**Kick-off memo: compact six-axis industrial arm**

Our dealers keep losing small-part handling jobs because we have no arm for them. The first customer bolts the arm to a guided vehicle and stacks turned cylinders. Plan for 400 a year, at a making cost of at most USD 9,000 without controller and tooling.

**Work**
- Payload 2 kg, with its centre up to 100 mm beyond the tool flange. Reach 649 mm to the wrist centre.
- Travel at least: waist ±210°, shoulder ±105°, elbow 140°, forearm roll ±180°, wrist pitch ±105°, tool ±300°.
- Speed at least, in the same order: 200, 90, 145, 360, 400 and 600°/s.
- Repeatability ±0.03 mm at the flange.
- Life 16,000 hours, on two shifts.
- First job: cylinders 68 mm across and 53 mm high, 0.52 kg, each with a 25 mm knob on top. Supply the arm with an electric gripper and a camera for this.

**Fit**
- Four M8 bolts on a 135 mm square. With its plug in place, but without the cable's bend behind it, the base may take 210 × 350 mm of deck.
- Tool flange to ISO 9409-1-31.5-4-M5.
- At most 26 kg with tooling, so that two fitters can lift it.
- Our existing controller stays in its own cabinet. It drives six 200 V servo motors, 700 W in all, and has three brake outputs.
- Dealers' tools need four 4 mm air lines at 7 bar, 24 V, four inputs and four outputs at the forearm.

**Safety and service**
- Dry indoor use, IP30.
- With the power off, the load must not fall.
- If the control fails at full speed with 2 kg on, the arm must stop at the end of each travel without lasting damage.
- Dealers grease the arm and change wearing parts with hand tools. The arm must not lose its position count meanwhile.

Processes and suppliers are open.

The designer's answer:

**What the brief asks of each axis**

I call the axes J1 (waist) to J6 (tool). The worst static case is the arm stretched level. The payload alone then loads J2 with 2 × 9.81 × (0.649 + 0.070 + 0.100) = 16 N m. The links add an estimated 38 N m.

| Axis | Static need, N m | Rated / peak, N m | Ratio | Speed at 6,000 rpm | Speed set |
|---|---|---|---|---|---|
| J1 | none | 54 / 127 | 137.5 | 262°/s | 225°/s |
| J2 | 54 | 64 / 113 | 200 | 180°/s | 105°/s |
| J3 | 20 | 36 / 70 | 167 | 216°/s | 165°/s |
| J4 | 3.6 | 8.8 / 26 | 79 | 455°/s | 412°/s |
| J5 | 3.6 | 5.1 / 15 | 80 | 450°/s | 450°/s |
| J6 | 0.4, from the camera and its bracket | 3.2 / 8.3 | 50 | 720°/s | 720°/s |

The static needs are estimates. J1 has only inertia to move, about 3.2 kg m² with the arm stretched. At 54 N m it reaches 225°/s in 3.2 × 3.93 / 54 = 0.23 s.

**Layout: reach, width and a free way for cables**

1. **Link lengths.** The upper arm is 310 mm, the forearm 335 mm, and J4 stands 50 mm off J3. Reach is 310 + √(335² + 50²) = 649 mm.

2. **Strain-wave reducers.** A repeatability of 0.03 mm at 719 mm is 0.14 arcminutes. A planetary reducer with 3 arcminutes of backlash would give 0.6 mm. Each strain-wave unit also brings a crossed-roller output bearing.

3. **Motors beside the reducers, on toothed belts.** J2's motor is 102 mm long. In line with its reducer it would reach at least 141 mm from the arm's middle. With the belt, the arm's left plate ends at 73.5 mm. At J1 a motor on the axis would fill the way the cables need, so it stands upright behind the reducer.

4. **One-sided upper arm.** A fork would need a second cast side and two more bearings, which add cost and stand just where the cables run. One casting on the left carries both reducers. J2's bearing lies 20 mm off the middle, so 14 kg of arm and load tilts it with only about 3 N m, or 6 N m with the wrist bent sideways. The larger tilt comes from J1, up to 127 N m when it drives and 165 N m when it hits its stop, or 208 N m if the motor pushes on. The supplier must confirm the bearing for that.

5. **J6's motor in the forearm.** It weighs 270 g and is 56 mm long. On the wrist it would load J5 and send motor cables across it. A belt, a cross shaft and 1:1 mitre gears carry the drive instead. J5 therefore turns J6's motor too, and the controller corrects for it.

**Stopping a runaway arm**

6. **J1 and J4 travel more than one turn** (480° and 400°), which a fixed stop can't allow. A steel dog pushes a slider along a track until the slider meets its stop. At J1 the blow is 25 J. A 15 mm urethane cord takes it with about 2.9 kN at 56 mm, or 165 N m. The reducer bears 240 N m for a moment. But if the motor pushes on with its 127 N m, the blow grows to about 127 + √(127² + 165²) = 335 N m and squeezes the cord twice as far. Cord, dog and bearings must be worked out for that, and J4's strips likewise, or a circuit apart from the control must cut the motor in time.

7. **J2 and J3 strike urethane blocks between the castings.** J2's block is 20 × 25 mm and 15 mm thick. At an assumed 55 MPa its stiffness is 55 × 500 / 15 = 1.83 kN/mm, so an estimated 10.3 J gives about 6 kN and 3.4 mm. Its screw carries none of the blow. J3 meets a block of the same size at 149.5°. Past 155° the forearm's junction box would strike with the forearm rolled beyond ±120°, and a failed control ignores any limit in the controller. Even J2's 10.3 J would squeeze this block, 58.5 mm from J3's axis, by only 3.4 mm or 3.3°, to 152.8°.

8. **J5 meets a urethane ring** on a steel post in the left cheek. J6 has no stop.

**Holding the load with three brakes**

9. The three brake outputs go to J2, J3 and J5, which carry the load in ordinary poses. At the motors they must hold 54 / 200 = 0.27 N m, 20 / 167 = 0.12 N m and 3.6 / 80 = 0.05 N m, which the motor supplier has yet to confirm. J4 and J6 stay free.

**Cables and air**

10. The harness rises through J1's hollow shaft in a tube of 23 mm bore, crosses J2 and J3 on their axes, and passes J4 in a tube of 18.7 mm bore. Brackets hold it on both sides of each of these four joints. Spare turns lie in the base and the elbow.

11. Air and signals end in the forearm. No cable or hose crosses J5 or J6 inside. The gripper's lead hangs outside in a loop.

12. Two harnesses meet under the upper arm's cover at four plug pairs and four hose unions, so each can be changed alone.

**Tooling for the cylinders**

13. Gripper, camera with lamp, two plugs and cylinder weigh 332 + 335 + 24 + 520 = 1,211 g. That leaves 0.79 kg for bracket, adapter and fingers. The fingers have 120° vees, which meet the 25 mm knob at half stroke. The gripper has a self-locking worm gear, since a plain rack and pinion would let the cylinder go when the power fails. The supplier must confirm it in this size.

**Making 400 a year within the cost aim**

- **Base, hood, shoulder, upper arm, elbow, forearm:** A356 aluminium, sand cast, then milled. A solid block for the upper arm would be about 418 × 145 × 123 mm and weigh 20 kg, most of it chips. Casting asks for 1° of draft and 2 mm of stock on milled faces.
- **Wrist housing, forearm extension, J4 motor plate, camera bracket, fingers:** 6061, milled.
- **Six input housings and the trunnion:** 6061, turned. Each holds its bearing or bearings, seal and clip in one bore.
- **Pulleys:** 6061, turned, toothed and anodised.
- **Shafts, stop dogs, sliders, post, tool flange:** C45, turned or milled.
- **Plates and brackets:** DC01 sheet, laser cut, some bent. One motor plate serves J1 and J2, another J3, J5 and J6.
- **Seven covers:** PC-ABS, moulded. One shape serves both sides of the forearm.
- **Cable bushes:** acetal, turned.
- **Bought:** motors, reducers, belts, bearings, seals, mitre gears, buffers, connectors, gripper and camera. The motors need short shouldered shafts made to order, because catalogue shafts don't fit under the covers.

**Assembly and service**

1. Lay the J1 slider in the base and screw on the hood.
2. On the bench, join shoulder, J2 reducer and J1 unit. The shoulder's head overhangs its six waist bolts, so they are driven from below. Lower this into the base, bolt it, and add motor and belt.
3. Fit the upper arm, the elbow with the J3 reducer, both input units and their motors.
4. Build the wrist, slide it into the forearm's fork and close it from both sides. Add the wrist motors, the extension and the J4 reducer.
5. Lay the J4 slider and its buffers in the elbow, bolt the forearm on, then fit the J4 motor.
6. Thread, tie and earth both harnesses while the links are open. Slip the plates over their tails and join the plugs.
7. Each belt was tensioned as its motor went in. Set the origins with a 5 mm pin, and at J6 with a square on the flange's pin. Close the covers, and add the tooling.

For service, the grease nipples and drains are reached from outside or under screwed plates. Belts slacken by sliding the motor plates 4 mm.

**Check against the brief**

The model that follows lacks the changes called for below. Brakes, stops, harness bends, bush slits, the buyer's answer on belt changes and the open cost hold up its release; the camera's place holds up only the first job.

| Target | Verdict |
|---|---|
| 2 kg at 100 mm | Met on estimated static torque; moving cycle to be tested |
| Reach 649 mm | Met |
| Travel | Met by the bare arm: ±240°, −117° to +120°, 149°, ±200°, ±120°, ±360°. With the stop called for below, ±300° at J6 has still to be shown. Missed in part with the first job's tooling: the camera must turn aside before J5 folds back, and its conduit is too short |
| Speed | Met by ratio. With J5 moving too, J6 keeps about 711°/s |
| ±0.03 mm | To be tested |
| 16,000 hours | Input bearings estimated above 20,000; reducers and mitre gears to be worked out for the real cycle, then tested with the cables |
| First job, with gripper and camera | Supplied, but the camera's place must change; grip and view to be tested |
| 135 mm square, ISO flange | Met. For this job a dowel stands 18 mm out of the flange; other tools may need it drawn |
| Deck space | Met: 184 × 315 mm |
| 26 kg | Met by estimate: 22.9 kg, or 23.3 kg with brakes at J4 and J6 |
| Controller | Met: 700 W, three brake outputs |
| Air and signals | Provided; 7 bar to be tested |
| IP30 | Missed as drawn: a 2.5 mm test rod passes the 4 mm gap beside the cable plate and the 3 mm slits of the cable bushes. The slits need a stepped cut or a cover; then to be tested |
| Load held without power | Missed in part: J4 and J6 can turn under an off-centre load. Both axes need braked motors, switched with J5's by a relay on a 24 V supply of its own, as that output feeds only one brake; they add about 0.35 kg and need room in the elbow, and in the forearm, where J6's longer motor would meet J5's belt. The gripper's worm keeps its grip, to be tested |
| Runaway stop | J1 to J5 to be tested on the bare arm, with J1, J2 and J4 in doubt; missed at J6, and where the camera strikes before a stop is met. J6 needs a dog and slider like J4's, but with shorter buffers, since J4's would end it short of ±300°; room for them round the tool flange has still to be found |
| Dealer service | Missed in part, see below |
| USD 9,000 | Not costed; quotes for the parts must settle it before release. Castings, shared plates and the one-sided arm serve it; the brakes at J4 and J6 add to the cost |

Weak spots, which stay open:
- A belt change means unplugging the harness in the base at J1, and the forearm's harness at J4. The encoders cut off then hold their count for only 30 minutes. So a fused service cell of AA size comes with the arm. At J1 it goes on the plug taken off the battery board, at J4 on the forearm harness's hand plug, and it feeds them until the belt is on. At 14.3 mm across it passes even J4's belt, whose 216 mm open to a ring of 68 mm. Neither this cell nor the origin pin is in the model yet.
- Brakes and encoders sit on the motors. So the arm must be propped before a belt of J2, J3 or J5 comes off, and after any belt change that joint's origin must be set again. I must ask the buyer whether that will do; if not, the joints need encoders on their outputs. A prop can slip, so the joint first goes to its origin, where the 5 mm pin, which comes with the arm, locks it until the new belt is on. J3 loads the pin most: 20 N m at 48 mm make 0.42 kN, or 21 MPa across the pin and 12 MPa on average in its 7 mm deep hole. J2 carries about the same 20 N m at 54 mm, since the upper arm stands upright at its origin, and J5 3.6 N m at 30 mm.
- At the ends of J1 and J2 the harness bends tighter than I would like. The radii must be compared with the cable makers' limits, and the loops widened where they fall short.
- The gripper's outside lead bends tighter still at the far ends of J5 and J6. It needs a wider loop, checked in the same way.
- The root of J2's stop lug is highly loaded and may set slightly in the worst crash. It must be thickened to stay below yield at 9 kN, half as much again, since the 6 kN are an estimate and the motor may push on; this may cost spare travel.
- The camera's outer conduit is long enough for this job only, not for the whole travel. I must ask the buyer for a post for the camera, out of the arm's reach, so about 0.9 m from the shoulder (649 mm to the wrist, 242 mm on to the foot of a gripped cylinder): it would strike nothing there and need no such conduit, but the vehicle's room for it has to be checked and its view from there tested.

design.py (build123d, millimetres) builds the pieces and their assembly, and ends with product, the parts list, where each made piece names the folder of its shop programs. Its other words: bodies: what moves as one, the first standing still; joins: how the copies of a body hold; joints: a tree, each at 0 in the pose drawn; stops: copies that meet at the end of a range; couples: gears, screws, belts and cables; followers: pushed along until they touch; cables: drawn only; order: each copy with the way it comes from, and how far; show: about six seconds of the product at work; stands: false if it is held, hung or bolted down; mounted: what a wall, door or bench holds; part_of: the larger machine; yearly: how many are made in a year; spec: the ratings, loads, sizes and flows of such a product; drives: what moves each axis; tools: tool points with their payload; harnesses: wires and cables with their ends, holds and runs, cut to length. Part 1 of 5:

FILE: design.py
"""Six-axis industrial arm, 2 kg, long reach (649), with its gripper and camera.

Each link is drawn in its own frame: x forward, y to the left, z up, origin on the joint that carries it.
Each drive is drawn along z, from the face of the reducer's circular spline toward the pulley.
"""
from collections import defaultdict
from contextlib import contextmanager
from functools import cache
from itertools import count
from math import acos, asin, atan2, cos, degrees, hypot, pi, prod, radians, sin, sqrt, tan
from types import SimpleNamespace as Sizes

from build123d import *


# ---------------------------------------------------------------- axes
SHOULDER_HEIGHT, UPPER_ARM, ELBOW_OFFSET, FOREARM, WRIST_TO_FLANGE = 295, 310, 50, 335, 70
POSE = {"J1": 108, "J2": 46, "J3": 82, "J4": 0, "J5": 52, "J6": 14}
TRAVEL = {"J1": (-240, 240), "J2": (-117, 120), "J3": (0, 149), "J4": (-200, 200), "J5": (-120, 120), "J6": (-360, 360)}
SPEED = {"J1": 225, "J2": 105, "J3": 165, "J4": 412, "J5": 450, "J6": 720}  # degrees a second
OVERRUN = 1  # J1, J4, J5 and the stretched elbow meet their buffers so many degrees past the end of their travel
CLOSE_OVERRUN = 0.5  # J2 and the folded elbow, which strike on milled faces, meet theirs sooner

# ---------------------------------------------------------------- shop sizes
DRAFT, STOCK, PLAY, PRESS, LEAD_IN = 1, 2, 0.04, 0.08, 0.5
JOURNAL_FIT = 0.006  # k5, under a bearing's inner ring
SNUG = 0.01  # h6, on the pilots that centre a wave generator and on shafts under a pulley
RUBBER_FIT = 0.2  # seals and caps: squeezes the 0.7 of rubber on their steel cups by 14%
BLIND_M3 = 6.5
SHEET, WALL, PILOT_DEPTH, FLAT = 1.5, 2.5, 2, 0.5
PITCH = {2.5: 0.45, 3: 0.5, 4: 0.7, 5: 0.8, 6: 1, 8: 1.25}
CLEAR = {2.5: 2.9, 3: 3.4, 4: 4.5, 5: 5.5, 8: 9}
CAP_HEAD = {2.5: (4.5, 2), 3: (5.5, 2.5), 4: (7, 3), 5: (8.5, 4), 8: (13, 6)}  # ISO 4762: head, key
BUTTON_HEAD = {3: (5.7, 1.65, 2), 4: (7.6, 2.2, 2.5)}  # ISO 7380: head, height, key
SUNK_HEAD = {3: (6.72, 2)}  # ISO 10642: head, key
HEX_NUT = Sizes(thread=5, hex=8, height=4.7, chamfer=1)  # ISO 4032
TOOTHED_WASHER = 1  # DIN 6798, captive under the head of an earth screw
WASHER = {3: (3.2, 7, 0.5), 4: (4.3, 9, 0.8), 8: (8.4, 16, 1.6)}  # ISO 7089
SPACER_HEX, SPACER_STUD = {3: 5.5, 4: 7}, {3: 4, 4: 6}
STUD_LENGTH, CLINCH_HOLE = 10, 4.2  # self-clinching studs and nuts M3, for sheet too thin to tap
O_GROOVE = {1: (1.4, 0.75), 1.5: (2, 1.15)}  # by cord: width and depth of a face groove
# DIN 6885 A keys by shaft, with the depths of their seats in shaft and hub.
KEYS = {8: Sizes(width=2, length=6, start=0.8, shaft=1.2, hub=1), 10: Sizes(width=3, length=8, start=0.8, shaft=1.8, hub=1.4),
        11: Sizes(width=4, length=8, start=1.8, shaft=2.5, hub=1.8)}
END_GAP = 0.2  # a shaft ends short of its hub, so that the end screw clamps the hub
NIPPLE = Sizes(thread=4, stud=3.5, hex=5, height=3, tapped=6, way=3.3, spot_face=8.5)  # DIN 3405 funnel nipple
# Each grease room has a drain with the same thread, whose plug is taken out for greasing.
# A pin through reamed holes in two links sets a joint's origin: J1 at -30 degrees, J2 and J3 at 0, J5 at 0.
# At J4 it touches the elbow's milled left side; at J6 a square on the flange's pin lies against the nose's milled front.
ORIGIN_PIN = Sizes(diameter=5, depth=7, clear=6.1, waist=76, lug=-60, shoulder=(9, -53), elbow=(-33, 35), roll=26, wrist=30)

# ---------------------------------------------------------------- drives
SIZE_25 = Sizes(size=25, outer=110, inner=85, length=34, ring=22, cup=64, cam=10, outer_circle=102, inner_circle=77, screw=4, output_screw=5)
SIZE_20 = Sizes(size=20, outer=90, inner=70, length=29, ring=19, cup=51, cam=9, outer_circle=84, inner_circle=62, screw=3)
SIZE_17 = Sizes(size=17, outer=80, inner=60, length=26.5, ring=18, cup=46, cam=9, outer_circle=74, inner_circle=54, screw=3)
SIZE_14 = Sizes(size=14, outer=70, inner=50, length=17.5, ring=13.5, cup=37, cam=6, outer_circle=64, inner_circle=44, screw=3)
SIZE_11 = Sizes(size=11, body=42, length=17, flange=3, cup=30, cam=5, output=34, output_circle=14, inner_circle=36, screw=2.5)
CAM_RECESS, HOUSING_NOSE, SPLINE_THREAD = 3.5, 3, 10
# Ball bearings, with the thickness, groove and edge margin of their rings: DIN 472 circlips with lugs, or plain snap rings round the hollow shafts.
B6806 = Sizes(bore=30, outside=42, width=7, clip=1.5, groove=43.2, margin=1.5, band=2.3, lug=0)
B6805 = Sizes(bore=25, outside=37, width=7, clip=1.5, groove=38.2, margin=1.5, band=2.3, lug=0)
B6900 = Sizes(bore=10, outside=22, width=6, clip=1, groove=23, margin=1.5, band=2.5, lug=4.2)
B698 = Sizes(bore=8, outside=19, width=6, clip=1, groove=20, margin=1, band=2.2, lug=4.1)
B686 = Sizes(bore=6, outside=13, width=5)
SEAL_RAMP = Sizes(less=1, length=1.2)  # leads a seal's lip onto its collar
SHIM, RUNNING_GAP = 1.5, 0.5
# Pulleys for 3M belts: round grooves and rounded tips to ISO 13050. Keyed pulleys are clamped by a cap, which is a small pulley's second flange.
# Those on the hollow shafts stand on a nose, and have a hub with two set screws on flats.
BELT_PITCH, PITCH_LINE, BELT_BACK, GROOVE, GROOVE_DEPTH, TOOTH_TIP = 3, 0.38, 1.2, 2, 1.2, 0.3
PULLEY_24_11 = Sizes(teeth=24, bore=11, width=10, flange=1, nose=0)
PULLEY_24_8 = Sizes(teeth=24, bore=8, width=7, flange=1, nose=0)
PULLEY_40 = Sizes(teeth=40, bore=10, width=10, flange=0, nose=0)
PULLEY_38 = Sizes(teeth=38, bore=25, width=7, flange=1, nose=4)
PULLEY_66 = Sizes(teeth=66, bore=30, width=10, flange=1, nose=4)
PULLEY_CAP = Sizes(thickness=1, spigot=16, depth=1, screw=3, length=8)
HUB = Sizes(length=6, wall=5.5, screw=4, angles=(0, 90))
# Flange sizes, then the lengths of stator, brake and encoder cap, and the reach of the shaft's shoulder.
FRAME_60 = Sizes(square=60, pilot=50, circle=70, angles=(45, 135, 225, 315), screw=4, ear=6, shaft=11, journal=14, rotor=30, cap=44)
FRAME_40 = Sizes(square=40, pilot=30, circle=46, angles=(45, 225), screw=4, ear=4, shaft=8, journal=10, rotor=18, cap=36)
MOTORS = {
    "J1": Sizes(frame=FRAME_60, watts=200, torque=0.64, amps=1.4, stator=50, brake=0, cap=18, reach=13.5, grams=(520, 180, 0, 70)),
    "J2": Sizes(frame=FRAME_60, watts=200, torque=0.64, amps=1.4, stator=50, brake=34, cap=18, reach=11.5, grams=(520, 200, 410, 70)),
    "J3": Sizes(frame=FRAME_40, watts=100, torque=0.32, amps=1.0, stator=54, brake=34, cap=14, reach=13, grams=(260, 80, 200, 40)),
    "J4": Sizes(frame=FRAME_40, watts=100, torque=0.32, amps=1.0, stator=54, brake=0, cap=14, reach=8.5, grams=(260, 70, 0, 40)),
    "J5": Sizes(frame=FRAME_40, watts=50, torque=0.16, amps=0.8, stator=42, brake=26, cap=14, reach=4, grams=(185, 55, 150, 40)),
    "J6": Sizes(frame=FRAME_40, watts=50, torque=0.16, amps=0.8, stator=42, brake=0, cap=14, reach=3.5, grams=(185, 45, 0, 40)),
}
SOCKET_SPREAD = 6.5
SIXTEEN = [22.5 * k for k in range(16)]
# Joints. web: the link's wall and flange: the input housing's, both under one ring of screws; collar: the shaft under the lip seal;
# spread: between two bearings that have the seal between them; end: the shaft in the wave generator.
# rated: within the reducer's limit for average torque, and within what the motor gives through belt and reducer at 70% efficiency
# once the seals have taken their share. These are grease seals without a garter spring, whose lips press with 0.06 N/mm at a friction of 0.4:
# 0.04 N m each at J1, 0.03 at J4, under 0.01 on a solid shaft. So J1 takes 92% of its motor's rated torque, and J4 61%.
# With belt pulls of 90 N (9 wide) and 55 N (6 wide), each input bearing lasts over 20,000 hours at full speed.
# The rings of screws (class 12.9: M3 at 2 N m, M4 at 4.5, M5 at 7) hold three times the peak torque, at a friction of 0.2 on dry faces.
DRIVES = {
    "J1": Sizes(reducer=SIZE_25, ratio=50, bearing=B6806, seal=5, collar=32, spread=0, lip=1.5, body=50, web=8, flange=4, end=0, hollow=26, pulley=PULLEY_66, pinion=PULLEY_24_11, belt=276,
                outer_angles=(0, 68, 112, 180, 248, 292), inner_angles=range(0, 360, 30), rated=54, peak=127, grams=(620, 560, 260)),
    "J2": Sizes(reducer=SIZE_20, ratio=120, bearing=B6900, seal=4, collar=13, spread=5, lip=1.5, body=30, web=6, flange=4, end=8, hollow=0, pulley=PULLEY_40, pinion=PULLEY_24_11, belt=306,
                outer_angles=range(0, 360, 30), inner_angles=SIXTEEN, rated=64, peak=113, grams=(380, 340, 90)),
    "J3": Sizes(reducer=SIZE_17, ratio=100, bearing=B6900, seal=4, collar=13, spread=5, lip=1.5, body=30, web=6, flange=4, end=8, hollow=0, pulley=PULLEY_40, pinion=PULLEY_24_8, belt=345,
                outer_angles=range(0, 360, 30), inner_angles=SIXTEEN, rated=36, peak=70, grams=(290, 220, 60)),
    "J4": Sizes(reducer=SIZE_17, ratio=50, bearing=B6805, seal=4, collar=28, spread=0, lip=1.5, body=43, web=5, flange=3, end=0, hollow=21.5, pulley=PULLEY_38, pinion=PULLEY_24_8, belt=216,
                outer_angles=SIXTEEN[1::2], inner_angles=range(0, 315, 45), rated=8.8, peak=26, grams=(290, 220, 120)),
    "J5": Sizes(reducer=SIZE_14, ratio=80, bearing=B698, seal=3, collar=12, spread=0, lip=0.5, body=24, web=5, flange=2.5, end=6, hollow=0, pulley=PULLEY_24_8, pinion=PULLEY_24_8, belt=363,
                outer_angles=range(0, 360, 60), inner_angles=range(0, 360, 60), rated=5.1, peak=15, grams=(170, 130, 30)),
    "J6": Sizes(reducer=SIZE_11, ratio=50, bearing=B698, seal=3, collar=12, spread=9.5, lip=1, body=23, web=0, flange=2, end=6, hollow=0, pulley=PULLEY_24_8, pinion=PULLEY_24_8, belt=273,
                inner_angles=(30, 150, 210, 330), rated=3.2, peak=8.3, grams=(45, 105, 15)),
}
# A hollow drive goes in as one unit: its housing's flange, the hole that its pulley passes, and the two screws that keep it together until then.
UNITS = {"J1": Sizes(flange=87, way=66, angles=(15, 195)), "J4": Sizes(flange=63, way=44, angles=(22.5, 202.5))}
LINK_GAP = 0.4  # round the housings of J2 and J3, which the circular spline alone centres
MITRE = Sizes(teeth=20, module=1, face=4, mounting=18, hub=13, bore=8, length=10, screw_at=15.5)
TRUNNION = Sizes(spigot=23, flange=36, thickness=3, circle=31, screw=2.5, bearing=B698, seal=3, collar=12, spread=6.5, lip=1, pulley=PULLEY_24_8)
RETAINER = Sizes(bore=34.5, outside=52, circle=45, angles=(0, 120, 240), float=0.2)
GUARD = {"J1": Sizes(outside=25, bore=23, beyond=6, tail=4), "J4": Sizes(outside=20.5, bore=18.7, beyond=1.5, tail=2.5)}
GUARD_COLLAR = 4
GREASE_CAP = Sizes(thread=14, pitch=1.5, length=8, key=7)  # DIN 906
# J1 and J4 travel more than a turn: a dog on the reducer's outer ring pushes a slider along a greased track, and the slider meets the stop.
# Each dog is a steel block on two dowels, which take the blow, and a screw between them.
STOP_DOGS = {"J1": Sizes(inner=43.5, outer=55, angle=-90, screw=5, length=12, counterbore=9, pin=5, pin_length=16),
             "J4": Sizes(inner=31.8, outer=39.6, angle=0, screw=2.5, length=8, counterbore=5.2, pin=3, pin_length=12)}
DOG_HALF, DOG_PINS, DOG_PLAY = 15, (-10, 10), 0.1
# J2 and J3 end on urethane blocks, each backed by one casting and struck by the next. The screw only keeps a block in place, and tightens on its steel bush
BLOCK_BUFFER, STRIP_BUFFER = Sizes(length=20, width=25, thickness=15), Sizes(length=40, width=10, thickness=16)
BUFFER_SCREW = Sizes(size=3, length=10, bush=5, counterbore=6.5, hole=8)
STOP_RECESS = Sizes(floor=10, corner=4.5, sweep=36)  # its corners leave the block room to bulge
STOP_LUG = Sizes(end=11.5, corner=2.5, cutter=16)  # the upper arm's cast lugs, whose faces are milled
# Motor plates: outline, slots and thickness, with x toward the reducer.
LARGE_PLATE = Sizes(outline=[(-32, -44, 6), (34, -44, 6), (34, 44, 6), (-32, 44, 6)], slots=[(x, y) for x in (4, 24) for y in (-38, 38)], thickness=4, frame=FRAME_60)
SMALL_PLATE = Sizes(outline=[(-22, -41, 14), (22, -41, 14), (22, 41, 14), (-22, 41, 14)], slots=[(0, -36.5), (0, 36.5)], thickness=4, frame=FRAME_40)
# J4's is milled from aluminium in one with its two legs, which lead the motor's heat into the elbow at about 1 K/W.
ELBOW_PLATE = Sizes(outline=[(-20.5, -21, 3), (18, -21, 5.5), (18, -44, 2), (34, -44, 2), (34, 25, 2), (-20.5, 25, 3)], slots=[(28, 21), (26, -40)], thickness=6, frame=FRAME_40,
                    legs=[(18, 34, 14, 25, 2), (18, 34, -44, -29, 2)], height=29, angles=(135, 315))
SLACKEN, TIGHTEN = 4, 1  # how far a plate slides in its slots
PILOT_PLAY = 0.3  # of a motor in its plate
BRACKET = Sizes(width=20, foot=22, height=26, screws=[(-5, -16), (5, -16)], slot=(7, 2.5, 11), notch=(3, 5, 21))
UNION_BRACKET = Sizes(width=26, foot=BRACKET.foot, height=30, screws=BRACKET.screws, unions=[(x, z) for z in (11, 23) for x in (-6, 6)])
LOOP_GUARD = Sizes(width=26, foot=26, height=28, screws=[(-6, -20), (6, -20)], reach=47, angle=38)  # keeps the harness off the J4 pulley and belt
FITTING_HOLE = 8.2

# ---------------------------------------------------------------- base
BASE = Sizes(foot=160, foot_top=12, bolts=135, underside=4, drum=78, ring=92, ring_from=112, top=141, ceiling=134, room=70, seat=146,
             neck=56, channel=50, box=61, box_front=-80, box_step=-92, box_lip=-103, box_rear=-149, box_top=132, sill=67, cheek=58.3,
             bulge=40, bulge_face=-88, cell_floor=-66, cell_wall=5, bolt_seat=59, datum=82, datum_pad=(-25, 13))
SHELF = Sizes(rear=-98, front=-38, inner=32, outer=47, seat=104, top=112)  # two milled ledges that carry and cool the J1 motor's plate
FOOT_BOLT = 25
FOOT_PAD = [(86, 57), (86, 86), (44, 86), (44, 68), (55, 57)]
CELL_POCKET = [(-31, 26, 4), (31, 26, 4), (31, 118, 4), (-31, 118, 4)]
CELL_COVER_SCREWS = [(x, z) for x in (-30, 30) for z in (20, 124)]
CELL = Sizes(diameter=14.3, length=50.3)  # IEC size AA
HOLDER = Sizes(length=58, width=48, height=13.5, floor=1.5, axis=10.6, pitch=15.5, level=50.5, screws=[(-18, -7.75), (18, 7.75)])
BOARD = Sizes(length=54, width=22, thickness=1.6, level=88, standoff=5, screws=[(-22.5, 0), (22.5, 0)], way=(0, 107.5), way_bore=18)
BOTTOM_SCREWS = [(74, 0), (0, 74), (0, -74), (-95, 55), (-95, -55), (-138, 55), (-138, -55)]
BASE_TIE = (-52, 33)
BASE_MOUNTS = [(-135, 49), (-103, 49)]
EARTH_BUS = [(9.5 * k, 79) for k in range(-3, 4)]
# J1's slider is two steel shoes with a urethane buffer between them, and meets a lug of the base. The stretched arm at full speed (25 J with the rotor)
# squeezes the buffer by 30%, or 18 degrees, with 2.9 kN: 165 N m, where the reducer bears 240 for a moment.
J1_STOP = Sizes(inner=47.5, outer=65, half=7, height=16.5, play=0.3, buffer=15, buffer_half=30, lug=90, lug_half=16, lug_outer=64, fillet=2.2)
HOOD = Sizes(rim=148, hump=70, shoulder=166, top=176, crown=61, bore=57, wall=5, circle=172, angles=[22.5 + 45 * k for k in range(8)])
ORIGIN_BLOCK = Sizes(half=40, inner=-71.5, outer=-86, thickness=8)
REAR_COVER = Sizes(front=-93.5, knee=-104, rear=-152, rear_top=101, screws=[(-97.5, 76), (-97.5, 116)])  # its slope clears the upper arm on J2's rear buffer
PANEL_SCREWS = [(y, z) for y in (-55, 55) for z in (23, 51)]
PANEL_STUD = (-20, 60)
AIR_INLETS = [(44, 16 + 13.5 * k) for k in range(4)]
FITTING_TAIL, FITTING_HEAD = 10, 9
SOCKET = Sizes(centre=(-8, 33), window=(60, 36), flange=(86, 50), depth=10, screws=[(y, z) for y in (-37, 37) for z in (-17, 17)], locks=[(-37, 0), (37, 0)], earth=(-23, 12))
PLUG = Sizes(skirt=(87, 56), skirt_depth=14, ear=27, body=(60, 48), depth=58, gland=40, gland_depth=14, cable=24)

# ---------------------------------------------------------------- shoulder
# Outlines of links are lists of wheels (centre and radius) that a line runs round; a negative radius is hollow.
SHOULDER = Sizes(right=-45, step=24, left=35, boss=49, foot=60, underside=178, foot_top=185, pad=188, right_pad=193, floor=192, wall=6, back=1.5, plate_from=201, sill=204, pad_from=46,
                 pad_half=20, relief=2.4, lug=-72, side_hole=(0, 228))
SHOULDER_OUTLINE = [(-39, 186, 6), (39, 186, 6), (99, 236, -60), (0, SHOULDER_HEIGHT, 52), (-99, 236, -60)]
SHOULDER_SCREWS = [(s * x, z) for s in (-1, 1) for x, z in ((29, 207), (34, 248), (32.5, 327.5))]
SHOULDER_BOND = SHOULDER_SCREWS[3]  # its toothed washer earths the plate, clear of the upper arm's sweep
J2_STOP = Sizes(radius=64, angle=146)  # a buffer in each left corner of the neck
J2_ANVIL = Sizes(half=22, top=256, bottom=216, way=11)  # solid metal behind both buffers, with a way for the harness
SHOULDER_TIE, SHOULDER_EARTH = (7, 243), (-20, 318)
J1_GREASE = Sizes(spot=(-26, 189), face=-42, turn=-10)
J1_DRAIN = Sizes(spot=(25, 189), face=-41, turn=-8)
J2_DRAIN = Sizes(spot=(11, 5.7), face=343.5, turn=309)
WAIST_PINS = Sizes(diameter=5, length=16, angles=(225, 315), hole=5.2)  # clock the shoulder on J1, whose pilot centres it and whose bolts carry the torque

# ---------------------------------------------------------------- upper arm
ARM = Sizes(inner=37, floor=45, outer=72, rim=10, plate=-50.5, plate_thickness=3, cover=-88.5, post=80, post_seat=35.5, post_pad=12, spacer=30, gate_flat=58.5, motor_angles={"J2": 98.2, "J3": 257})
ARM_OUTLINE = [(0, 0, 60), (52, 240, -30), (0, UPPER_ARM, 49), (-55, 206, 30)]
ARM_WEB = [(46.3, 84, 2.5), (6, 236, 2.5), (-2, 236, 2.5), (38.5, 78, 2.5)]  # leans back, so that the folded forearm can roll
ARM_WEB_SCREWS = [(24, 128), (2, 214)]
ARM_POSTS = [(-59, 142), (-64, 185)]
ARM_POCKETS = [[(-60, 72, 3), (-55, 24, 3), (-36, 52, 3)], [(32, 51, 3), (50, 22, 3), (42, 68, 3)],
               [(-77, 224, 3), (-34, 241, 3), (-64, 256, 3)], [(-61, 264, 3), (-28, 249, 3), (-51, 288, 3)]]
ARM_POCKET_HOLES = [(-51, 50), (38, 54), (-59, 241)]
J2_LUG = Sizes(inner=54, outer=73, gap=1.5)  # a crescent between the shoulder's barrel and the motor cover, whose ends strike the buffers
# A cut along the rear inner edge clears the shoulder's foot and the base while a buffer is squeezed
ARM_RELIEFS = Sizes(paths=[[(-76.5, 92), (-88, 206)]], depth=6)
CABLE_COVER_OUTLINE = [(0, 0, 55.5), (82.5, 245, -60), (0, UPPER_ARM, 22.5), (-36.5, 245, -14), (-66, 208, 12)]
CABLE_COVER_SCREWS = [(-45, 84), (8.5, 166), (31.5, 70), (-14, 260.5)]
MOTOR_COVER_OUTLINE = [(48, 82, 5), (20, 239, 5), (-30, 232, 20), (-79, 214, 10), (-63.8, 107, 20), (-32.2, 62.5, 26), (12, 62.5, 30)]
MOTOR_COVER_WINDOW = [(-30, 70, 6), (10, 70, 6), (60, 96, 6), (60, 240, 6), (-26, 228.3, 6), (-52, 212, 6), (-51, 99, 6)]
CABLE_WINDOW = [(-36, 72, 5), (14, 79, 5), (6, 136, 5), (-2, 150, 5), (-2, 212, 5), (-52, 212, 5), (-51, 140, 5)]
ARM_TIES, ARM_UNIONS = [(13, 113), (-3, 222)], (8.5, 180.5)
ARM_EARTH, PLATE_EARTH = (17.5, 154), (-54, 108)
TIE_MOUNT = Sizes(y=56, length=16, width=12, height=7, base=2, angles={"J2": 188, "J3": 135}, conduit=20)
BUSHES = {"J2": Sizes(bore=46, outside=52), "J3": Sizes(bore=25, outside=29)}
BUSH_GAP, BUSH_SLIT = 1.5, 3
BELT_PLATE_SCREWS = [(0, -54.5), (51, -19), (-51, -19), (48.5, 41), (38.5, 102), (28.5, 164), (18.5, 225), (-58, 27), (-65.5, 88), (-72.5, 149), (-79, 210),
                     (-60.5, 272), (43.5, UPPER_ARM), (-22, 347.5), (22, 347.5)]

# ---------------------------------------------------------------- elbow
ELBOW = Sizes(right=-44, left=35, front=74, rear=-42, rear_from=12, top=96, back=4, left_wall=31, boss=44, wall=6, motor_rise=11, legs=-21)
ELBOW_OUTLINE = [(0, 0, 47), (68, 10, 8), (68, 89, 8), (-36, 89, 8), (-49, 21, -5)]
ELBOW_WINDOW = [(-38.5, 17, 5), (2, 17, 5), (2, 44, 5), (30, 44, 5), (30, 82, 5), (-38.5, 86, 5)]
ELBOW_SCREWS = [(-12, -40), (39, -16), (-40, 12), (66, 10)]
ELBOW_TABS = Sizes(screws=[(-26, -37.5), (28, -37.5)], width=14, reach=-32, seat=94, boss=87, draft=0.5)  # hold the side cover's top edge
J3_DRAIN = Sizes(spot=(9.5, 8.2), face=-43, turn=-13, mouth=4.5)
ELBOW_REAR_SCREWS = [(14, 28), (-5, 89)]
BULGE = Sizes(face=-84, bottom=28, front=56, rear=-68, knee=-56, rear_low=39, rear_high=72)
ELBOW_TIE, ELBOW_TIE_ANGLE, ELBOW_EARTH = (-20, 22), 70, (18, 0)
FOLD_STOP = Sizes(radius=58.5, outer=73, lug=22)  # a buffer on a lug of the upper arm, which a ledge in the elbow's flank meets; the lug reaches back to the web
STRETCH_STOP = Sizes(middle=41, rib=11, top=46, root=27, spread=6)  # a buffer on a rib of the elbow, under the conduit, which meets the upper arm's rim
# A hard urethane buffer lies in each end of J4's track. The forearm at full speed (3.6 J with the rotor) squeezes it by 25% with 1.1 kN: 40 N m, where the reducer bears 70.
J4_STOP = Sizes(inner=34, outer=42, back=39.5, depth=5, foot=5.6, height=8, half=8, play=0.2, corner=1.8, buffer=7, buffer_half=20)

# ---------------------------------------------------------------- forearm
FORE = Sizes(start=75, seam=140, half_width=45, half_height=46, cover=52, seat=36, floor=37.5, cheek=31, fork=265, wall=5, rim=5, spigot=62, way=54, outlet=160, grip=22)
FORE_OUTLINE = [(144, -41, 6), (255, 253, 300), (FOREARM, 0, 39), (255, -253, 300), (144, 41, 6)]
FORE_COVER_SCREWS = [(x, s * z) for x, z in ((147, 36.5), (295.5, 34.5)) for s in (-1, 1)]
FORE_SLOT = Sizes(x=152.5, width=13, height=46, collar=1.7)
FORE_BOLTS = [(y, z) for y in (-29, 29) for z in (-37.5, 37.5)]
FORE_MOUNTS = [(152, -15), (152, 15)]
AIR_OUTLETS = [(FORE_SLOT.x, 11 * k - 16.5) for k in range(4)]
EXTENSION_WINDOW = [(109, -29, 7), (135, -29, 7), (135, 29, 7), (109, 29, 7)]
EXTENSION_SCREWS = [(82.5, 40.5), (127, 40.5), (127, -40.5), (94, -40.5)]
EXTENSION_MOUNTS = [(101, -15), (113, -15)]
FORE_TIE = 7
FORE_EARTH = Sizes(spot=(103, -21), face=40.5, recess=10)  # under the left plate
J4_GREASE = Sizes(spot=(103, 0), face=41.5, turn=21.5)  # the nipple under the left plate, the drain under the right one
# The wrist's flanks meet a urethane ring on a headed post, which is pressed into a boss of the left cheek and screwed from behind.
# At full speed (2.5 J with the rotor) the ring gives 3 mm with 1.8 kN, and the edge of the post's seat bears 60 MPa.
J5_STOP = Sizes(buffer=28, width=10, post=10, head=15, head_height=2, boss=17, boss_from=25, screw=4, washer=(4.3, 12, 1))
FORE_CLIPS = Sizes(y=38, angle=3, depth=7)  # tie mounts on the cheeks, for the gripper's lead and the camera's conduit
CHEEK_HOLE = Sizes(y=-34, angle=22, diameter=2.4, depth=4)
HAND_SOCKET = Sizes(width=8, height=22, depth=10)
JUNCTION = Sizes(rear=164, front=224, half=31, height=41, screws=[(159, -18), (159, 18)], glands=[(-14, 24), (10, 24)], gland_length=14)

# ---------------------------------------------------------------- wrist and tool
WRIST = Sizes(barrel=35, step=14, boss=24, left=24, nose=27, nose_from=-36, nose_to=-53, corner=7, reducer=-40, bore_to=-5.5, spigot=1.5, wall=-2, hub=19, circle=51, flank=-17)
WRIST_GREASE = Sizes(gears=(6, 0), pitch=(0, 0), turn=-15, roll=(0, -40), sink=1)
WRIST_DRAINS = Sizes(gears=(0, 6), pitch=(0, -6), sink=2.2, roll=(0, -29), turn=14.5)
NOSE_RECESS = Sizes(width=22, height=10, depth=2.5)
FLANGE = Sizes(pilot=40, thickness=13, recess=20, recess_depth=9, circle=31.5, screw=5, pin=5, pin_depth=7)  # ISO 9409-1-31.5-4-M5
CAMERA = Sizes(centre=88, length=58, width=60, height=34, seam=5, lamp=76, lamp_height=36, window=9, plug=40, screws=[(x, y) for x in (-20, 20) for y in (-20, 20)], sockets=[(-12, -14), (14, -14)])
CAMERA_PLATE = Sizes(top=-66, thickness=8, hub=26, waist=21)  # the waist clears the forearm at the ends of J5's travel
ADAPTER = Sizes(diameter=52, thickness=14, counterbore=6, screws=[(0, -20), (0, 20)])
GRIPPER = Sizes(length=42, width=28, body=55, guide=17, jaw=8, stroke=6, ear=4, pinion=6, outlet=14)
FINGER = Sizes(width=16, foot=4, length=20, vee=120, back=17.5, reach=23.5)  # from the gripper's axis, with the jaws at half stroke
FINGER_SCREWS = [(20.3, -3), (20.3, 3)]
DOWEL = 24
WORKPIECE = Sizes(diameter=68, height=53, knob=25, knob_height=15, top=-174)


# ================================================================ sketches and features
PLANES = {"x": (Plane.YZ, 1), "y": (Plane.XZ, -1), "z": (Plane.XY, 1)}
SLOPE = tan(radians(DRAFT))


def plane(axis, at):
    """The sketch plane across an axis: (y, z) across x, (x, z) across y, (x, y) across z."""
    flat, sign = PLANES[axis]
    return flat.offset(sign * at)


def polar(circle, angles, centre=(0, 0)):
    return [(centre[0] + circle / 2 * cos(radians(a)), centre[1] + circle / 2 * sin(radians(a))) for a in angles]


def shifted(spots, by):
    return [(u + by[0], v + by[1], *rest) for u, v, *rest in spots]


def corners(points):
    """Wheels for a polygon of (u, v, corner radius), taken anticlockwise."""
    if sum(a[0] * b[1] - b[0] * a[1] for a, b in zip(points, points[1:] + points[:1])) < 0:
        points = points[::-1]
    wheels = []
    for before, (u, v, r), after in zip(points[-1:] + points[:-1], points, points[1:] + points[:1]):
        back, on = (Vector(p[0] - u, p[1] - v).normalized() for p in (before, after))
        centre = Vector(u, v) + (back + on).normalized() * (r / sin(acos(back.dot(on)) / 2))
        wheels.append((centre.X, centre.Y, r if on.cross(back).Z > 0 else -r))
    return wheels


def box(u0, u1, v0, v1, r):
    return corners([(u0, v0, r), (u1, v0, r), (u1, v1, r), (u0, v1, r)])


def centred(length, width, r, at=(0, 0)):
    return shifted(box(-length / 2, length / 2, -width / 2, width / 2, r), at)


def on_ray(wheels, angle, hand=1, centre=(0, 0)):
    """Wheels given along a ray from a joint's axis and across it; a hand of -1 counts across it clockwise."""
    return shifted([tuple(Vector(u, hand * v, r).rotate(Axis.Z, angle)) for u, v, r in wheels[::hand]], centre)


def sector(inner, outer, half, r, middle=0, centre=(0, 0)):
    """Wheels for a piece of a ring with rounded corners, half an angle to each side of its middle."""
    corner = lambda radius, side: (*polar(2 * radius, [middle + side * (half - degrees(asin(r / radius)))])[0], r)
    far, near = outer - r + 0.01, inner + r + 0.01
    return shifted([corner(far, -1), (0, 0, outer), corner(far, 1), corner(near, 1), (0, 0, -inner), corner(near, -1)], centre)


def tangent_normal(a, b):
    """The way, in radians, in which the line from one wheel to the next looks outward."""
    return atan2(b[1] - a[1], b[0] - a[0]) - acos((a[2] - b[2]) / hypot(b[0] - a[0], b[1] - a[1]))


def outline(wheels, grow=0):
    """The sketch inside a line that runs anticlockwise round the wheels."""
    wheels = [(u, v, r + grow) for u, v, r in wheels]
    with BuildSketch(mode=Mode.PRIVATE) as sketch:
        if len(wheels) == 1:
            with Locations(wheels[0][:2]):
                Circle(wheels[0][2])
        else:
            pairs = list(zip(wheels, wheels[1:] + wheels[:1]))
            normals = [tangent_normal(a, b) for a, b in pairs]
            rim = lambda wheel, angle: (wheel[0] + wheel[2] * cos(angle), wheel[1] + wheel[2] * sin(angle))
            with BuildLine():
                for k, (a, b) in enumerate(pairs):
                    sweep = (normals[k] - normals[k - 1]) % (2 * pi) - (2 * pi if a[2] < 0 else 0)
                    if a[2]:
                        ThreePointArc(*(rim(a, normals[k - 1] + sweep * part) for part in (0, 0.5, 1)))
                    Line(rim(a, normals[k]), rim(b, normals[k]))
            make_face()
    return sketch.sketch


def prism(wheels, axis, start, end, grow=0, mode=Mode.ADD):
    way = Vector(*(axis == name for name in "xyz")) * (1 if end > start else -1)
    extrude(plane(axis, start) * outline(wheels, grow), abs(end - start), dir=way, mode=mode)


def pocket(wheels, axis, start, end, grow=0):
    prism(wheels, axis, start, end, grow, Mode.SUBTRACT)


def drafted(wheels, axis, start, end, grow=0, draft=DRAFT, mode=Mode.ADD):
    """A prism that narrows from start to end."""
    less = abs(end - start) * tan(radians(draft))
    loft([plane(axis, start) * outline(wheels, grow), plane(axis, end) * outline(wheels, grow - less)], ruled=True, mode=mode)


def rods(spots, diameter, axis, start, end, mode=Mode.ADD):
    flat, sign = PLANES[axis]
    low = plane(axis, start if (end - start) * sign > 0 else end)
    add([Solid.make_cylinder(diameter / 2, abs(end - start), Plane(low.from_local_coords(tuple(spot)), flat.x_dir, flat.z_dir)) for spot in spots], mode=mode)


def holes(spots, diameter, axis, start, end):
    rods(spots, diameter, axis, start, end, Mode.SUBTRACT)


def seat(spot, diameter, axis, mouth, floor):
    """A bore with a lead-in at its mouth."""
    holes([spot], diameter, axis, mouth, floor)
    inward = LEAD_IN if floor > mouth else -LEAD_IN
    drafted([(*spot, diameter / 2 + LEAD_IN)], axis, mouth, mouth + inward, draft=45, mode=Mode.SUBTRACT)


def turned(profile, mode=Mode.ADD):
    """Revolves a profile of (diameter, z) or (diameter, z, chamfer) about z."""
    points = []
    for before, here, after in zip(profile[-1:] + profile[:-1], profile, profile[1:] + profile[:1]):
        a, p, b = (Vector(q[0] / 2, q[1]) for q in (before, here, after))
        points += [p + (q - p).normalized() * here[2] for q in (a, b)] if len(here) > 2 else [p]
    with BuildSketch(Plane.XZ, mode=Mode.PRIVATE) as section:
        with BuildLine():
            Polyline(*points, close=True)
        make_face()
    revolve(section.sketch, Axis.Z, mode=mode)


def hexagon(across, start, end, mode=Mode.ADD):
    prism([(*p, 0) for p in polar(across / cos(pi / 6), range(0, 360, 60))], "z", start, end, mode=mode)


def shaft_flat(diameter, start, end, angles=(0,)):
    with BuildSketch(Plane.XY.offset(start), mode=Mode.PRIVATE) as flats:
        with Locations(*(Rot(0, 0, angle) * Pos(diameter / 2, 0) for angle in angles)):
            Rectangle(2 * FLAT, diameter)
    extrude(flats.sketch, end - start, mode=Mode.SUBTRACT)


def key_outline(diameter, shoulder, more=0):
    k = KEYS[diameter]
    return [(0, shoulder + k.start + z, k.width / 2) for z in (k.width / 2, k.length - k.width / 2 + more)]


def keyed_length(pulley):
    return pulley.flange + pulley.width - PULLEY_CAP.depth - END_GAP


def keyed_end(pulley, shoulder):
    """The shaft under a keyed pulley, with the key's seat open to the end and the thread for the cap's screw."""
    d, end = pulley.bore, shoulder + keyed_length(pulley)
    turned([(0, shoulder), (d - SNUG, shoulder), (d - SNUG, end, 0.3), (0, end)])
    pocket(key_outline(d, shoulder, d), "x", d / 2 - KEYS[d].shaft, d)
    holes([ORIGIN], PULLEY_CAP.screw, "z", end, end - PULLEY_CAP.length)


def grease_way(spot, axis, outside, face, end):
    """The spot face and thread of a nipple, and the hole behind it."""
    if outside != face:
        holes([spot], NIPPLE.spot_face, axis, outside, face)
    holes([spot], NIPPLE.thread, axis, face, face + (NIPPLE.tapped if end > face else -NIPPLE.tapped))
    holes([spot], NIPPLE.way, axis, face, end)


def ring_groove(ring, face, way):
    """The groove for an O-ring (bore, cord), cut from a face toward one side along z."""
    bore, (width, depth) = ring[0], O_GROOVE[ring[1]]
    turned([(bore, face), (bore + 2 * width, face), (bore + 2 * width, face + way * depth), (bore, face + way * depth)], Mode.SUBTRACT)


def round_edge(builder, axis, at, radius):
    fillet([e for e in builder.edges() if all(abs(tuple(e @ t)["xyz".index(axis)] - at) < 1e-4 for t in (0, 0.5, 1))], radius)


def screw_wells(spots, axis, face, floor, diameter=7.5):
    """Drafted recesses for screw heads in a moulding; drawn wider in its room, they leave the bosses."""
    for spot in spots:
        drafted([(*spot, diameter / 2)], axis, floor, face, draft=-2, mode=Mode.SUBTRACT)


ORIGIN = (0, 0)


# ================================================================ sizes that follow from others
def tip_diameter(pulley):
    return round(pulley.teeth * BELT_PITCH / pi - 2 * PITCH_LINE, 2)


def centre_distance(drive):
    free = drive.belt - (drive.pulley.teeth + drive.pinion.teeth) * BELT_PITCH / 2
    step = (drive.pulley.teeth - drive.pinion.teeth) * BELT_PITCH / pi
    return round((free + sqrt(free ** 2 - 2 * step ** 2)) / 4, 1)


def stack(drive, nose=-HOUSING_NOSE):
    """Where the parts lie along an input shaft: circlip, bearing, seal, bearing and lip if the bearings are spread, else seal, lip, bearings and circlip."""
    b, p = drive.bearing, drive.pulley
    if drive.spread:
        clip = nose + b.margin
        first = clip + b.clip
        seal, last = first + b.width + RUNNING_GAP, first + b.width + drive.spread
        rim = last + b.width + drive.lip
    else:
        seal, first = nose, nose + drive.seal + drive.lip
        last = first + b.width * bool(drive.hollow)
        clip = last + b.width
        rim = clip + b.clip + b.margin
    face = last + b.width
    pulley = face if p.nose else rim + RUNNING_GAP
    teeth = pulley + (p.nose or p.flange)
    end = teeth + p.width + (p.flange + HUB.length) * bool(p.nose)
    return Sizes(nose=nose, clip=clip, seal=seal, first=first, last=last, face=face, rim=rim, pulley=pulley, belt=teeth + p.width / 2, end=end)


def o_rings(drive):
    """Bore and cord of the O-rings inside the rings of screws: under the circular spline and the input housing, and under the flexspline."""
    return Sizes(inner=(drive.reducer.cup + 1, 1), outer=(drive.reducer.inner + 3, 1))


def ring_recess(drive):
    """In the upper arm, for the O-ring round an input housing's nose."""
    bore, cord = o_rings(drive).inner
    return Sizes(diameter=bore + 2 * O_GROOVE[cord][0], depth=O_GROOVE[cord][1])


J1, J2, J3, J4, J5, J6 = DRIVES.values()
ARM_SEAT = ARM.inner + PILOT_DEPTH
ARM_AXES = {"J2": ORIGIN, "J3": (0, UPPER_ARM)}
ARM_PLATES = {"J2": LARGE_PLATE, "J3": SMALL_PLATE}
J2_CENTRE, J4_CENTRE, J5_CENTRE = (0, SHOULDER_HEIGHT), (0, ELBOW_OFFSET), (FOREARM, 0)
J4_SEAT = ELBOW.front - PILOT_DEPTH
J4_WALL = J4_SEAT - J4.flange - J4.web
J4_OUTPUT = J4_SEAT + SIZE_17.length
J5_OUTPUT = SIZE_14.length - FORE.cheek
J1_OUTPUT = BASE.seat + SIZE_25.length
J4_MOTOR = (-round(sqrt(centre_distance(J4) ** 2 - ELBOW.motor_rise ** 2), 2), ELBOW_OFFSET + ELBOW.motor_rise)
J1_POSTS = shifted(LARGE_PLATE.slots, (-centre_distance(J1), 0))
J4_POSTS = shifted(ELBOW_PLATE.slots, J4_MOTOR)
FORE_RIBS = {name: shifted(SMALL_PLATE.slots, (x, 0)) for name, x in (("outlet", FORE.outlet), ("J5", FOREARM - centre_distance(J5)), ("J6", FOREARM - centre_distance(J6)))}
FOOT_BOLTS = [(x * BASE.bolts / 2, y * BASE.bolts / 2) for x in (-1, 1) for y in (-1, 1)]
HOOD_SCREWS = polar(HOOD.circle, HOOD.angles)
BLOCK_SCREWS = [p for p in HOOD_SCREWS if p[1] < ORIGIN_BLOCK.inner]
DIAGONALS = (45, 135, 225, 315)
NOSE_SCREWS = polar(WRIST.circle, SIXTEEN[1::2])
OUTPUT_SCREWS = polar(SIZE_11.output_circle, range(0, 360, 60))
RETAINER_SEAT = FORE.cheek + B6805.width + RETAINER.float
RETAINER_SCREWS = polar(RETAINER.circle, RETAINER.angles)
CROSS_STACK = stack(TRUNNION, MITRE.mounting + SHIM - B698.clip - B698.margin)  # along the J5 axis, from the wrist's centre
J5_TAIL = -CAM_RECESS - SIZE_14.cam - SHIM - B686.width  # J5's second bearing lies beyond the wave generator, in the wrist housing
WRIST_HUB = CAM_RECESS + SIZE_14.cam + 2 * RUNNING_GAP - FORE.cheek
WRIST_HUB_FLOOR = RUNNING_GAP - J5_TAIL - FORE.cheek
J6_FLOOR = WRIST.reducer + J6.flange + RUNNING_GAP
# The rays on which the buffers' faces and the lug's ends lie, rear before front; that of the stretched elbow stands square to the upper arm's rim.
J2_SEAT_RAYS = [(90 + hand * J2_STOP.angle, hand, J2_CENTRE) for hand in (1, -1)]
J2_LUG_RAYS = [(angle + limit - hand * CLOSE_OVERRUN, hand) for (angle, hand, _), limit in zip(J2_SEAT_RAYS, TRAVEL["J2"])]
FOLD_RAY = (90 - TRAVEL["J3"][1] - CLOSE_OVERRUN, -1, ARM_AXES["J3"])
STRETCH_RAY = degrees(tangent_normal(*ARM_OUTLINE[2:])) + TRAVEL["J3"][0] - OVERRUN - 90
STRETCH_SEAT = ARM_OUTLINE[2][2] + STRIP_BUFFER.thickness
# How far each slider goes to either side of its track's middle.
J1_SLIDE = TRAVEL["J1"][1] + OVERRUN - 180 + DOG_HALF + J1_STOP.buffer_half + 2 * J1_STOP.half
J4_SLIDE = TRAVEL["J4"][1] + OVERRUN - 180 + DOG_HALF + J4_STOP.half
J4_BUFFER = J4_SLIDE + J4_STOP.half + J4_STOP.buffer_half
J5_POST = (FOREARM - round((WRIST.nose + J5_STOP.buffer / 2) / sin(radians(TRAVEL["J5"][1] + OVERRUN)), 1), 0)
WAIST_BOLTS, WAIST_DOWELS = (polar(SIZE_25.outer_circle, angles) for angles in (J1.outer_angles, WAIST_PINS.angles))
ORIGIN_HOLES = {
    "base": [(0, -ORIGIN_PIN.waist)], "lug": polar(2 * ORIGIN_PIN.waist, [ORIGIN_PIN.lug]), "shoulder": shifted([ORIGIN_PIN.shoulder], J2_CENTRE),
    "upper arm": [ORIGIN_PIN.shoulder, (-ORIGIN_PIN.elbow[1], UPPER_ARM + ORIGIN_PIN.elbow[0])], "elbow": [ORIGIN_PIN.elbow],
    "extension": [(ELBOW.left + ORIGIN_PIN.diameter / 2, ORIGIN_PIN.roll)], "forearm": [(FOREARM + ORIGIN_PIN.wrist, 0)], "wrist": [(0, -ORIGIN_PIN.wrist)],
}


def arm_motor_spots(joint, spots):
    """Spots of a motor plate, in the upper arm's frame."""
    turn = ARM.motor_angles[joint]
    (centre,) = polar(2 * centre_distance(DRIVES[joint]), [turn], ARM_AXES[joint])
    c, s = -cos(radians(turn)), -sin(radians(turn))
    return [(centre[0] + u * c - v * s, centre[1] + u * s + v * c, *rest) for u, v, *rest in spots]


def tie_mount_faces():
    """Where the conduit's two mounts stand on the hubs of the upper arm, with z outward and x along the rim."""
    t, hubs = TIE_MOUNT, {"J2": ARM_OUTLINE[0], "J3": ARM_OUTLINE[2]}
    lean = round((t.y - t.width / 2 - ARM.inner) * SLOPE, 2)
    return [Pos(x, t.y, z) * Rot(0, 90 - t.angles[joint], 0) * Pos(0, 0, r - lean) for joint, (x, z, r) in hubs.items()]


def fore_clip_faces():
    """Where the right and the left tie mount stand on the forearm's cheeks, with z outward and x along the rim."""
    x, z, r = FORE_OUTLINE[3]
    return [Pos(x, side * FORE_CLIPS.y, z) * Rot(0, FORE_CLIPS.angle, 0) * Pos(0, 0, r - round(FORE_CLIPS.y * SLOPE, 2)) * Rot(-side * DRAFT, 0, 0) for side in (-1, 1)]


def stop_recess(radius, back, *ray):
    """The room round a block buffer, with its back wall beside a ray, and the way along the barrel by which the upper arm's lug swings in."""
    r, inner, outer = STOP_RECESS.corner, radius - BLOCK_BUFFER.length / 2, radius + BLOCK_BUFFER.length / 2
    ((u, v),) = polar(2 * inner + 0.02, [-STOP_RECESS.sweep])
    return on_ray([(outer, back - r, r), (inner, back - r, r), (0, 0, r - inner), (u, v, r), (outer, v, r)], *ray)


def block_seat(radius, y, angle, hand, centre):
    """Where a block buffer's back lies, with z toward its face and x along the ray."""
    ((x, z, _),) = on_ray([(radius, BLOCK_BUFFER.thickness, 0)], angle, hand, centre)
    return Pos(x, y, z) * Rot(0, -angle, 0) * Rot(90 + 90 * hand, 0, 0)


J2_RECESSES = [stop_recess(J2_STOP.radius, BLOCK_BUFFER.thickness, *ray) for ray in J2_SEAT_RAYS]
FOLD_RECESS = stop_recess(FOLD_STOP.radius, 0, 0)

STRETCH_RIB = on_ray(centred(STRETCH_STOP.rib, STRIP_BUFFER.length + 2, 1, (STRETCH_SEAT + STRETCH_STOP.rib / 2, STRETCH_STOP.middle)), STRETCH_RAY)
BUFFER_SEATS = {
    "shoulder": [block_seat(J2_STOP.radius, STOP_RECESS.floor + BLOCK_BUFFER.width / 2, *ray) for ray in J2_SEAT_RAYS],
    "upper arm": [block_seat(FOLD_STOP.radius, ARM.inner - BLOCK_BUFFER.width / 2, *FOLD_RAY)],
    "elbow": [Rot(0, -STRETCH_RAY, 0) * Pos(STRETCH_SEAT, STRETCH_STOP.top - STRIP_BUFFER.width / 2, STRETCH_STOP.middle) * Rot(0, -90, 0)],
}


def buffer_holes(link):
    with Locations(*BUFFER_SEATS[link]):
        Cylinder(BUFFER_SCREW.size / 2, BUFFER_SCREW.hole, align=(Align.CENTER, Align.CENTER, Align.MAX), mode=Mode.SUBTRACT)


def dog_spots(joint, angles, turn=0):
    d = STOP_DOGS[joint]
    return polar(d.inner + d.outer, [turn + angle for angle in angles])


def dog_levels(joint):
    """A dog's height, and the seat of its screw's head."""
    r = DRIVES[joint].reducer
    height = r.length - r.ring - PILOT_DEPTH - RUNNING_GAP
    return height, height - STOP_DOGS[joint].screw - RUNNING_GAP


def tie_screws(tie, side):
    """The screws of a harness bracket whose tongue stands at tie, with its foot toward side along x."""
    return [(tie[0] - side * v, tie[1] + u) for u, v in BRACKET.screws]


def swung(spots, angle):
    return [tuple(Vector(spot).rotate(Axis.Z, angle))[:2] for spot in spots]


# Holes for brackets and earth screws in the walls of grease rooms are blind.
SHOULDER_BLIND = [*tie_screws(SHOULDER_TIE, 1), SHOULDER_EARTH]
ELBOW_BLIND = [*shifted(swung(BRACKET.screws, ELBOW_TIE_ANGLE), ELBOW_TIE), *swung(shifted(LOOP_GUARD.screws, (0, LOOP_GUARD.reach)), LOOP_GUARD.angle - 90), ELBOW_EARTH]
FORE_BLIND = tie_screws((-FORE_TIE, 0), -1)
ARM_STUDS = [*CABLE_COVER_SCREWS, *tie_screws(ARM_TIES[0], 1), *tie_screws(ARM_TIES[1], -1), *((ARM_UNIONS[0] + u, ARM_UNIONS[1] - v) for u, v in BRACKET.screws), PLATE_EARTH]
BASE_STUDS = shifted(BRACKET.screws, BASE_TIE)


# ================================================================ base
@cache
def base_outside():
    b, half = BASE, BASE.foot / 2
    with BuildPart() as body:
        for side in (-1, 1):
            drafted(box(-half - 1, half + 1, -STOCK, b.foot_top + 0.5, 1), "y", 0, side * half, grow=half * SLOPE)
        prism(centred(b.foot + 6, b.foot + 1, 13), "z", -10, 20, mode=Mode.INTERSECT)
        turned([(0, b.underside), (2 * b.drum, b.underside), (2 * b.drum, b.ring_from - 2), (2 * b.ring, b.ring_from), (2 * b.ring, b.top + STOCK),
                (SIZE_25.inner + 16, b.top + 3 * STOCK + 0.5), (SIZE_25.inner + 14, b.seat + PILOT_DEPTH + 1), (0, b.seat + PILOT_DEPTH + 3)])
        for side in (-1, 1):
            drafted(box(b.box_lip, -40, STOCK, b.box_top - 5, 2), "y", 0, side * b.neck, grow=b.neck * SLOPE - 0.3)
            drafted(box(b.box_lip, b.box_front - 3, b.sill - 8, b.box_top - 5, 2), "y", 0, side * (b.cheek + 1), grow=b.box * SLOPE)
            drafted(corners([(b.box_rear - STOCK, STOCK - 1, 1), (b.box_front, STOCK - 1, 1), (b.box_front, b.box_top, 1), (b.box_step, b.box_top, 1),
                             (b.box_step, b.sill, 1.5), (b.box_rear - STOCK, b.sill, 1)]), "y", 0, side * b.box, grow=b.box * SLOPE)
        drafted(box(-b.bulge, b.bulge, b.underside + 2, b.top + 1, 3), "y", 0, b.bulge_face - STOCK, grow=-b.bulge_face * SLOPE)
        drafted(box(*b.datum_pad, 1, b.foot_top, 1), "y", half - 3, b.datum + STOCK)
        for end in (J1_STOP.lug_outer + 3, -30):  # stock for the stop's lug
            drafted(box(-21, 21, b.top - STOCK, b.seat + PILOT_DEPTH + 3.5, 2), "y", 0, end)
    return body.part


@cache
def base_room():
    b = BASE
    with BuildPart() as room:
        turned([(0, -10), (2 * b.room, -10), (2 * b.room, b.ring_from + 2), (2 * b.ring - 20, b.ring_from + 10), (2 * b.ring - 20, b.ceiling),
                (SIZE_25.inner + 2, b.ceiling), (SIZE_25.inner, b.ceiling - STOCK), (0, b.ceiling - STOCK)])
        pocket(box(-b.ring, b.ring, -b.ring, b.cell_floor + b.cell_wall, 0), "z", -10, b.top)
        prism(box(b.box_rear - 10, 0, -10, b.box_top - 10, 4), "y", -b.channel, b.channel)
        rods([(-centre_distance(J1), 0)], 33, "z", b.ring_from, b.ceiling - 4)  # room for the J1 belt
        for side in (-1, 1):
            pocket(box(SHELF.rear, SHELF.front, *sorted((side * SHELF.inner, side * b.room)), 3), "z", SHELF.seat - STOCK, SHELF.top)
        prism(corners(CELL_POCKET), "y", b.cell_floor, b.bulge_face - 10)
    return room.part


def foot_pads():
    return [corners([(sx * x, sy * y, 1) for x, y in FOOT_PAD]) for sx in (-1, 1) for sy in (-1, 1)]


def bolt_seats():
    return [box(*sorted((s * (BASE.bolt_seat - 5), s * (BASE.foot / 2 + 5))), BASE.foot_top, BASE.foot_top + 11, 5) for s in (-1, 1)]


def base_cheek():
    return box(BASE.box_lip - 12, REAR_COVER.front + 1.4, BASE.sill - 1, BASE.box_top + 6, 4.5)


def j1_boss_outline(fillet):
    """The boss round the J1 reducer, with the lug that stops the slider."""
    s = J1_STOP
    wheel = lambda radius, r, side: (*polar(2 * radius, [s.lug + side * (s.lug_half - degrees(asin(r / radius)))])[0], r)
    root, tip = s.inner + fillet + 0.01, s.lug_outer - 0.99
    return [(0, 0, s.inner), wheel(root, -fillet, -1), wheel(tip, 1, -1), (0, 0, s.lug_outer), wheel(tip, 1, 1), wheel(root, -fillet, 1)]


def make_base():
    b, far = BASE, 200
    with BuildPart() as base:
        add(base_outside())
        add(base_room(), mode=Mode.SUBTRACT)
        prism(box(b.box_rear, far, b.bulge_face - 5, far, 0), "z", 0, b.seat + PILOT_DEPTH, mode=Mode.INTERSECT)
        pocket(box(-far, far, -far, b.bulge_face, 0), "z", 0, far)
        with BuildSketch(Plane.XY.offset(b.top)):
            Circle(far)
            add(outline(j1_boss_outline(J1_STOP.fillet)), mode=Mode.SUBTRACT)
        extrude(amount=far, mode=Mode.SUBTRACT)
        with BuildSketch():
            Rectangle(2 * far, 2 * far)
            for pad in foot_pads():
                add(outline(pad), mode=Mode.SUBTRACT)
        extrude(amount=b.underside, mode=Mode.SUBTRACT)
        for side in (-1, 1):
            for flat in bolt_seats():
                pocket(flat, "y", side * b.bolt_seat, side * far)
            pocket(base_cheek(), "y", side * b.cheek, side * far)
            pocket(box(SHELF.rear - 1, SHELF.front + 1, *sorted((0, side * SHELF.outer)), 0), "z", SHELF.seat - 2 * STOCK, SHELF.seat)
            holes(REAR_COVER.screws, 3, "y", side * b.cheek, side * (b.channel - 1))
        # The datum faces, which lie against stops on the deck.
        pocket(box(b.foot / 2, far, -far, far, 0), "z", 0, b.foot_top + 3)
        pocket(box(-far, far, b.datum, far, 0), "z", 0, b.foot_top + 3)
        holes([ORIGIN], SIZE_25.inner + 4, "z", b.ceiling - 5, b.ceiling)
        seat(ORIGIN, UNITS["J1"].flange, "z", b.seat + PILOT_DEPTH, b.seat - J1.flange)
        holes([ORIGIN], UNITS["J1"].way, "z", b.ceiling, b.seat)
        holes(ORIGIN_HOLES["base"], ORIGIN_PIN.diameter, "z", b.top, b.top - ORIGIN_PIN.depth)
        holes(polar(SIZE_25.inner_circle, J1.inner_angles), CLEAR[4], "z", b.ceiling, b.seat)
        holes(J1_POSTS, 4, "z", SHELF.seat, SHELF.top)
        holes(HOOD_SCREWS, 3, "z", b.top, b.top - 9)
        holes(FOOT_BOLTS, CLEAR[8], "z", 0, b.foot_top)
        holes(BOTTOM_SCREWS, 3, "z", b.underside, b.underside + 8)
        holes(PANEL_SCREWS, 3, "x", b.box_rear, b.box_rear + 9)
        holes(CELL_COVER_SCREWS, 3, "y", b.bulge_face, b.bulge_face + 8)
        holes(shifted(HOLDER.screws, (0, HOLDER.level)) + shifted(BOARD.screws, (0, BOARD.level)), 3, "y", b.cell_floor, b.cell_floor + b.cell_wall)
        holes([BOARD.way], BOARD.way_bore, "y", b.cell_floor, b.cell_floor + b.cell_wall)
        holes(EARTH_BUS, 4, "y", b.cell_floor, b.cell_floor + b.cell_wall)
        holes(BASE_MOUNTS, 4, "y", b.box, b.box - 8)
        holes(BASE_MOUNTS[:1], 4, "y", -b.box, 8 - b.box)  # for the outside earth terminal
    return base.part


@cache
def hood_outside():
    h, low, rim = HOOD, BASE.top - STOCK, 2 * (BASE.ring + STOCK)
    with BuildPart() as body:
        turned([(0, low), (rim, low), (rim - 0.4, h.rim), (2 * h.hump + 1, h.rim, 1), (2 * h.hump, h.shoulder, 1.5), (2 * h.crown, h.top), (0, h.top)])
    return body.part


@cache
def hood_room():
    h, inside = HOOD, 2 * (HOOD.hump - HOOD.wall)
    with BuildPart() as room:
        turned([(0, BASE.top - 4), (inside - 3, BASE.top - 4), (inside - 2 * STOCK, h.shoulder - 3), (2 * h.bore, h.top - 4), (2 * h.bore, h.top + 1), (0, h.top + 1)])
    return room.part


def make_reducer_hood():
    with BuildPart() as hood:
        add(hood_outside())
        add(hood_room(), mode=Mode.SUBTRACT)
        rods([ORIGIN], 2 * BASE.ring, "z", BASE.top, HOOD.top, Mode.INTERSECT)
        holes([ORIGIN], 2 * J1_STOP.outer, "z", BASE.top, J1_OUTPUT - SIZE_25.ring)
        holes(HOOD_SCREWS, CLEAR[3], "z", BASE.top, HOOD.rim)
        holes(ORIGIN_HOLES["base"], ORIGIN_PIN.clear, "z", BASE.top, HOOD.rim)
    return hood.part


def make_origin_block():
    o = ORIGIN_BLOCK
    with BuildPart() as block:
        prism(box(-o.half, o.half, o.outer, o.inner, 3), "z", 0, o.thickness)
        holes(BLOCK_SCREWS, CLEAR[3], "z", 0, o.thickness)
        holes(ORIGIN_HOLES["base"], ORIGIN_PIN.clear, "z", 0, o.thickness)  # leads the origin pin to the base's reamed hole
    return block.part


def j1_slider_outline():
    s = J1_STOP
    return sector(s.inner + s.play, s.outer - s.play, s.half, s.fillet + s.play)


def make_j1_stop_slider():
    with BuildPart() as slider:
        prism(j1_slider_outline(), "z", 0, J1_STOP.height)
    return slider.part


def dog_outline(joint):
    return sector(STOP_DOGS[joint].inner, STOP_DOGS[joint].outer, DOG_HALF, 0.8)


def stop_dog_body(joint):
    d, (height, head) = STOP_DOGS[joint], dog_levels(joint)
    with BuildPart() as dog:
        prism(dog_outline(joint), "z", 0, height)
        holes(dog_spots(joint, DOG_PINS), d.pin + DOG_PLAY, "z", 0, height)
        holes(dog_spots(joint, [0]), CLEAR[d.screw], "z", 0, head)
        holes(dog_spots(joint, [0]), d.counterbore, "z", head, height)
    return dog.part


def make_j1_stop_dog():
    return stop_dog_body("J1")


def make_j4_stop_dog():
    return stop_dog_body("J4")


def make_bottom_plate():
    b = BASE
    left = [(-58, 58.5, -3), (b.box_front - 7, b.neck + 1.5, -2), (b.box_front - 12, b.box - 3, 2), (b.box_rear + 3, b.box - 3, 2)]
    with BuildPart() as plate:
        prism([(0, 0, b.drum), *left, *((x, -y, r) for x, y, r in left[::-1])], "z", b.underside - SHEET, b.underside)
        holes(BOTTOM_SCREWS, CLEAR[3], "z", 0, b.underside)
        holes(BASE_STUDS, 3, "z", 0, b.underside)
    return plate.part
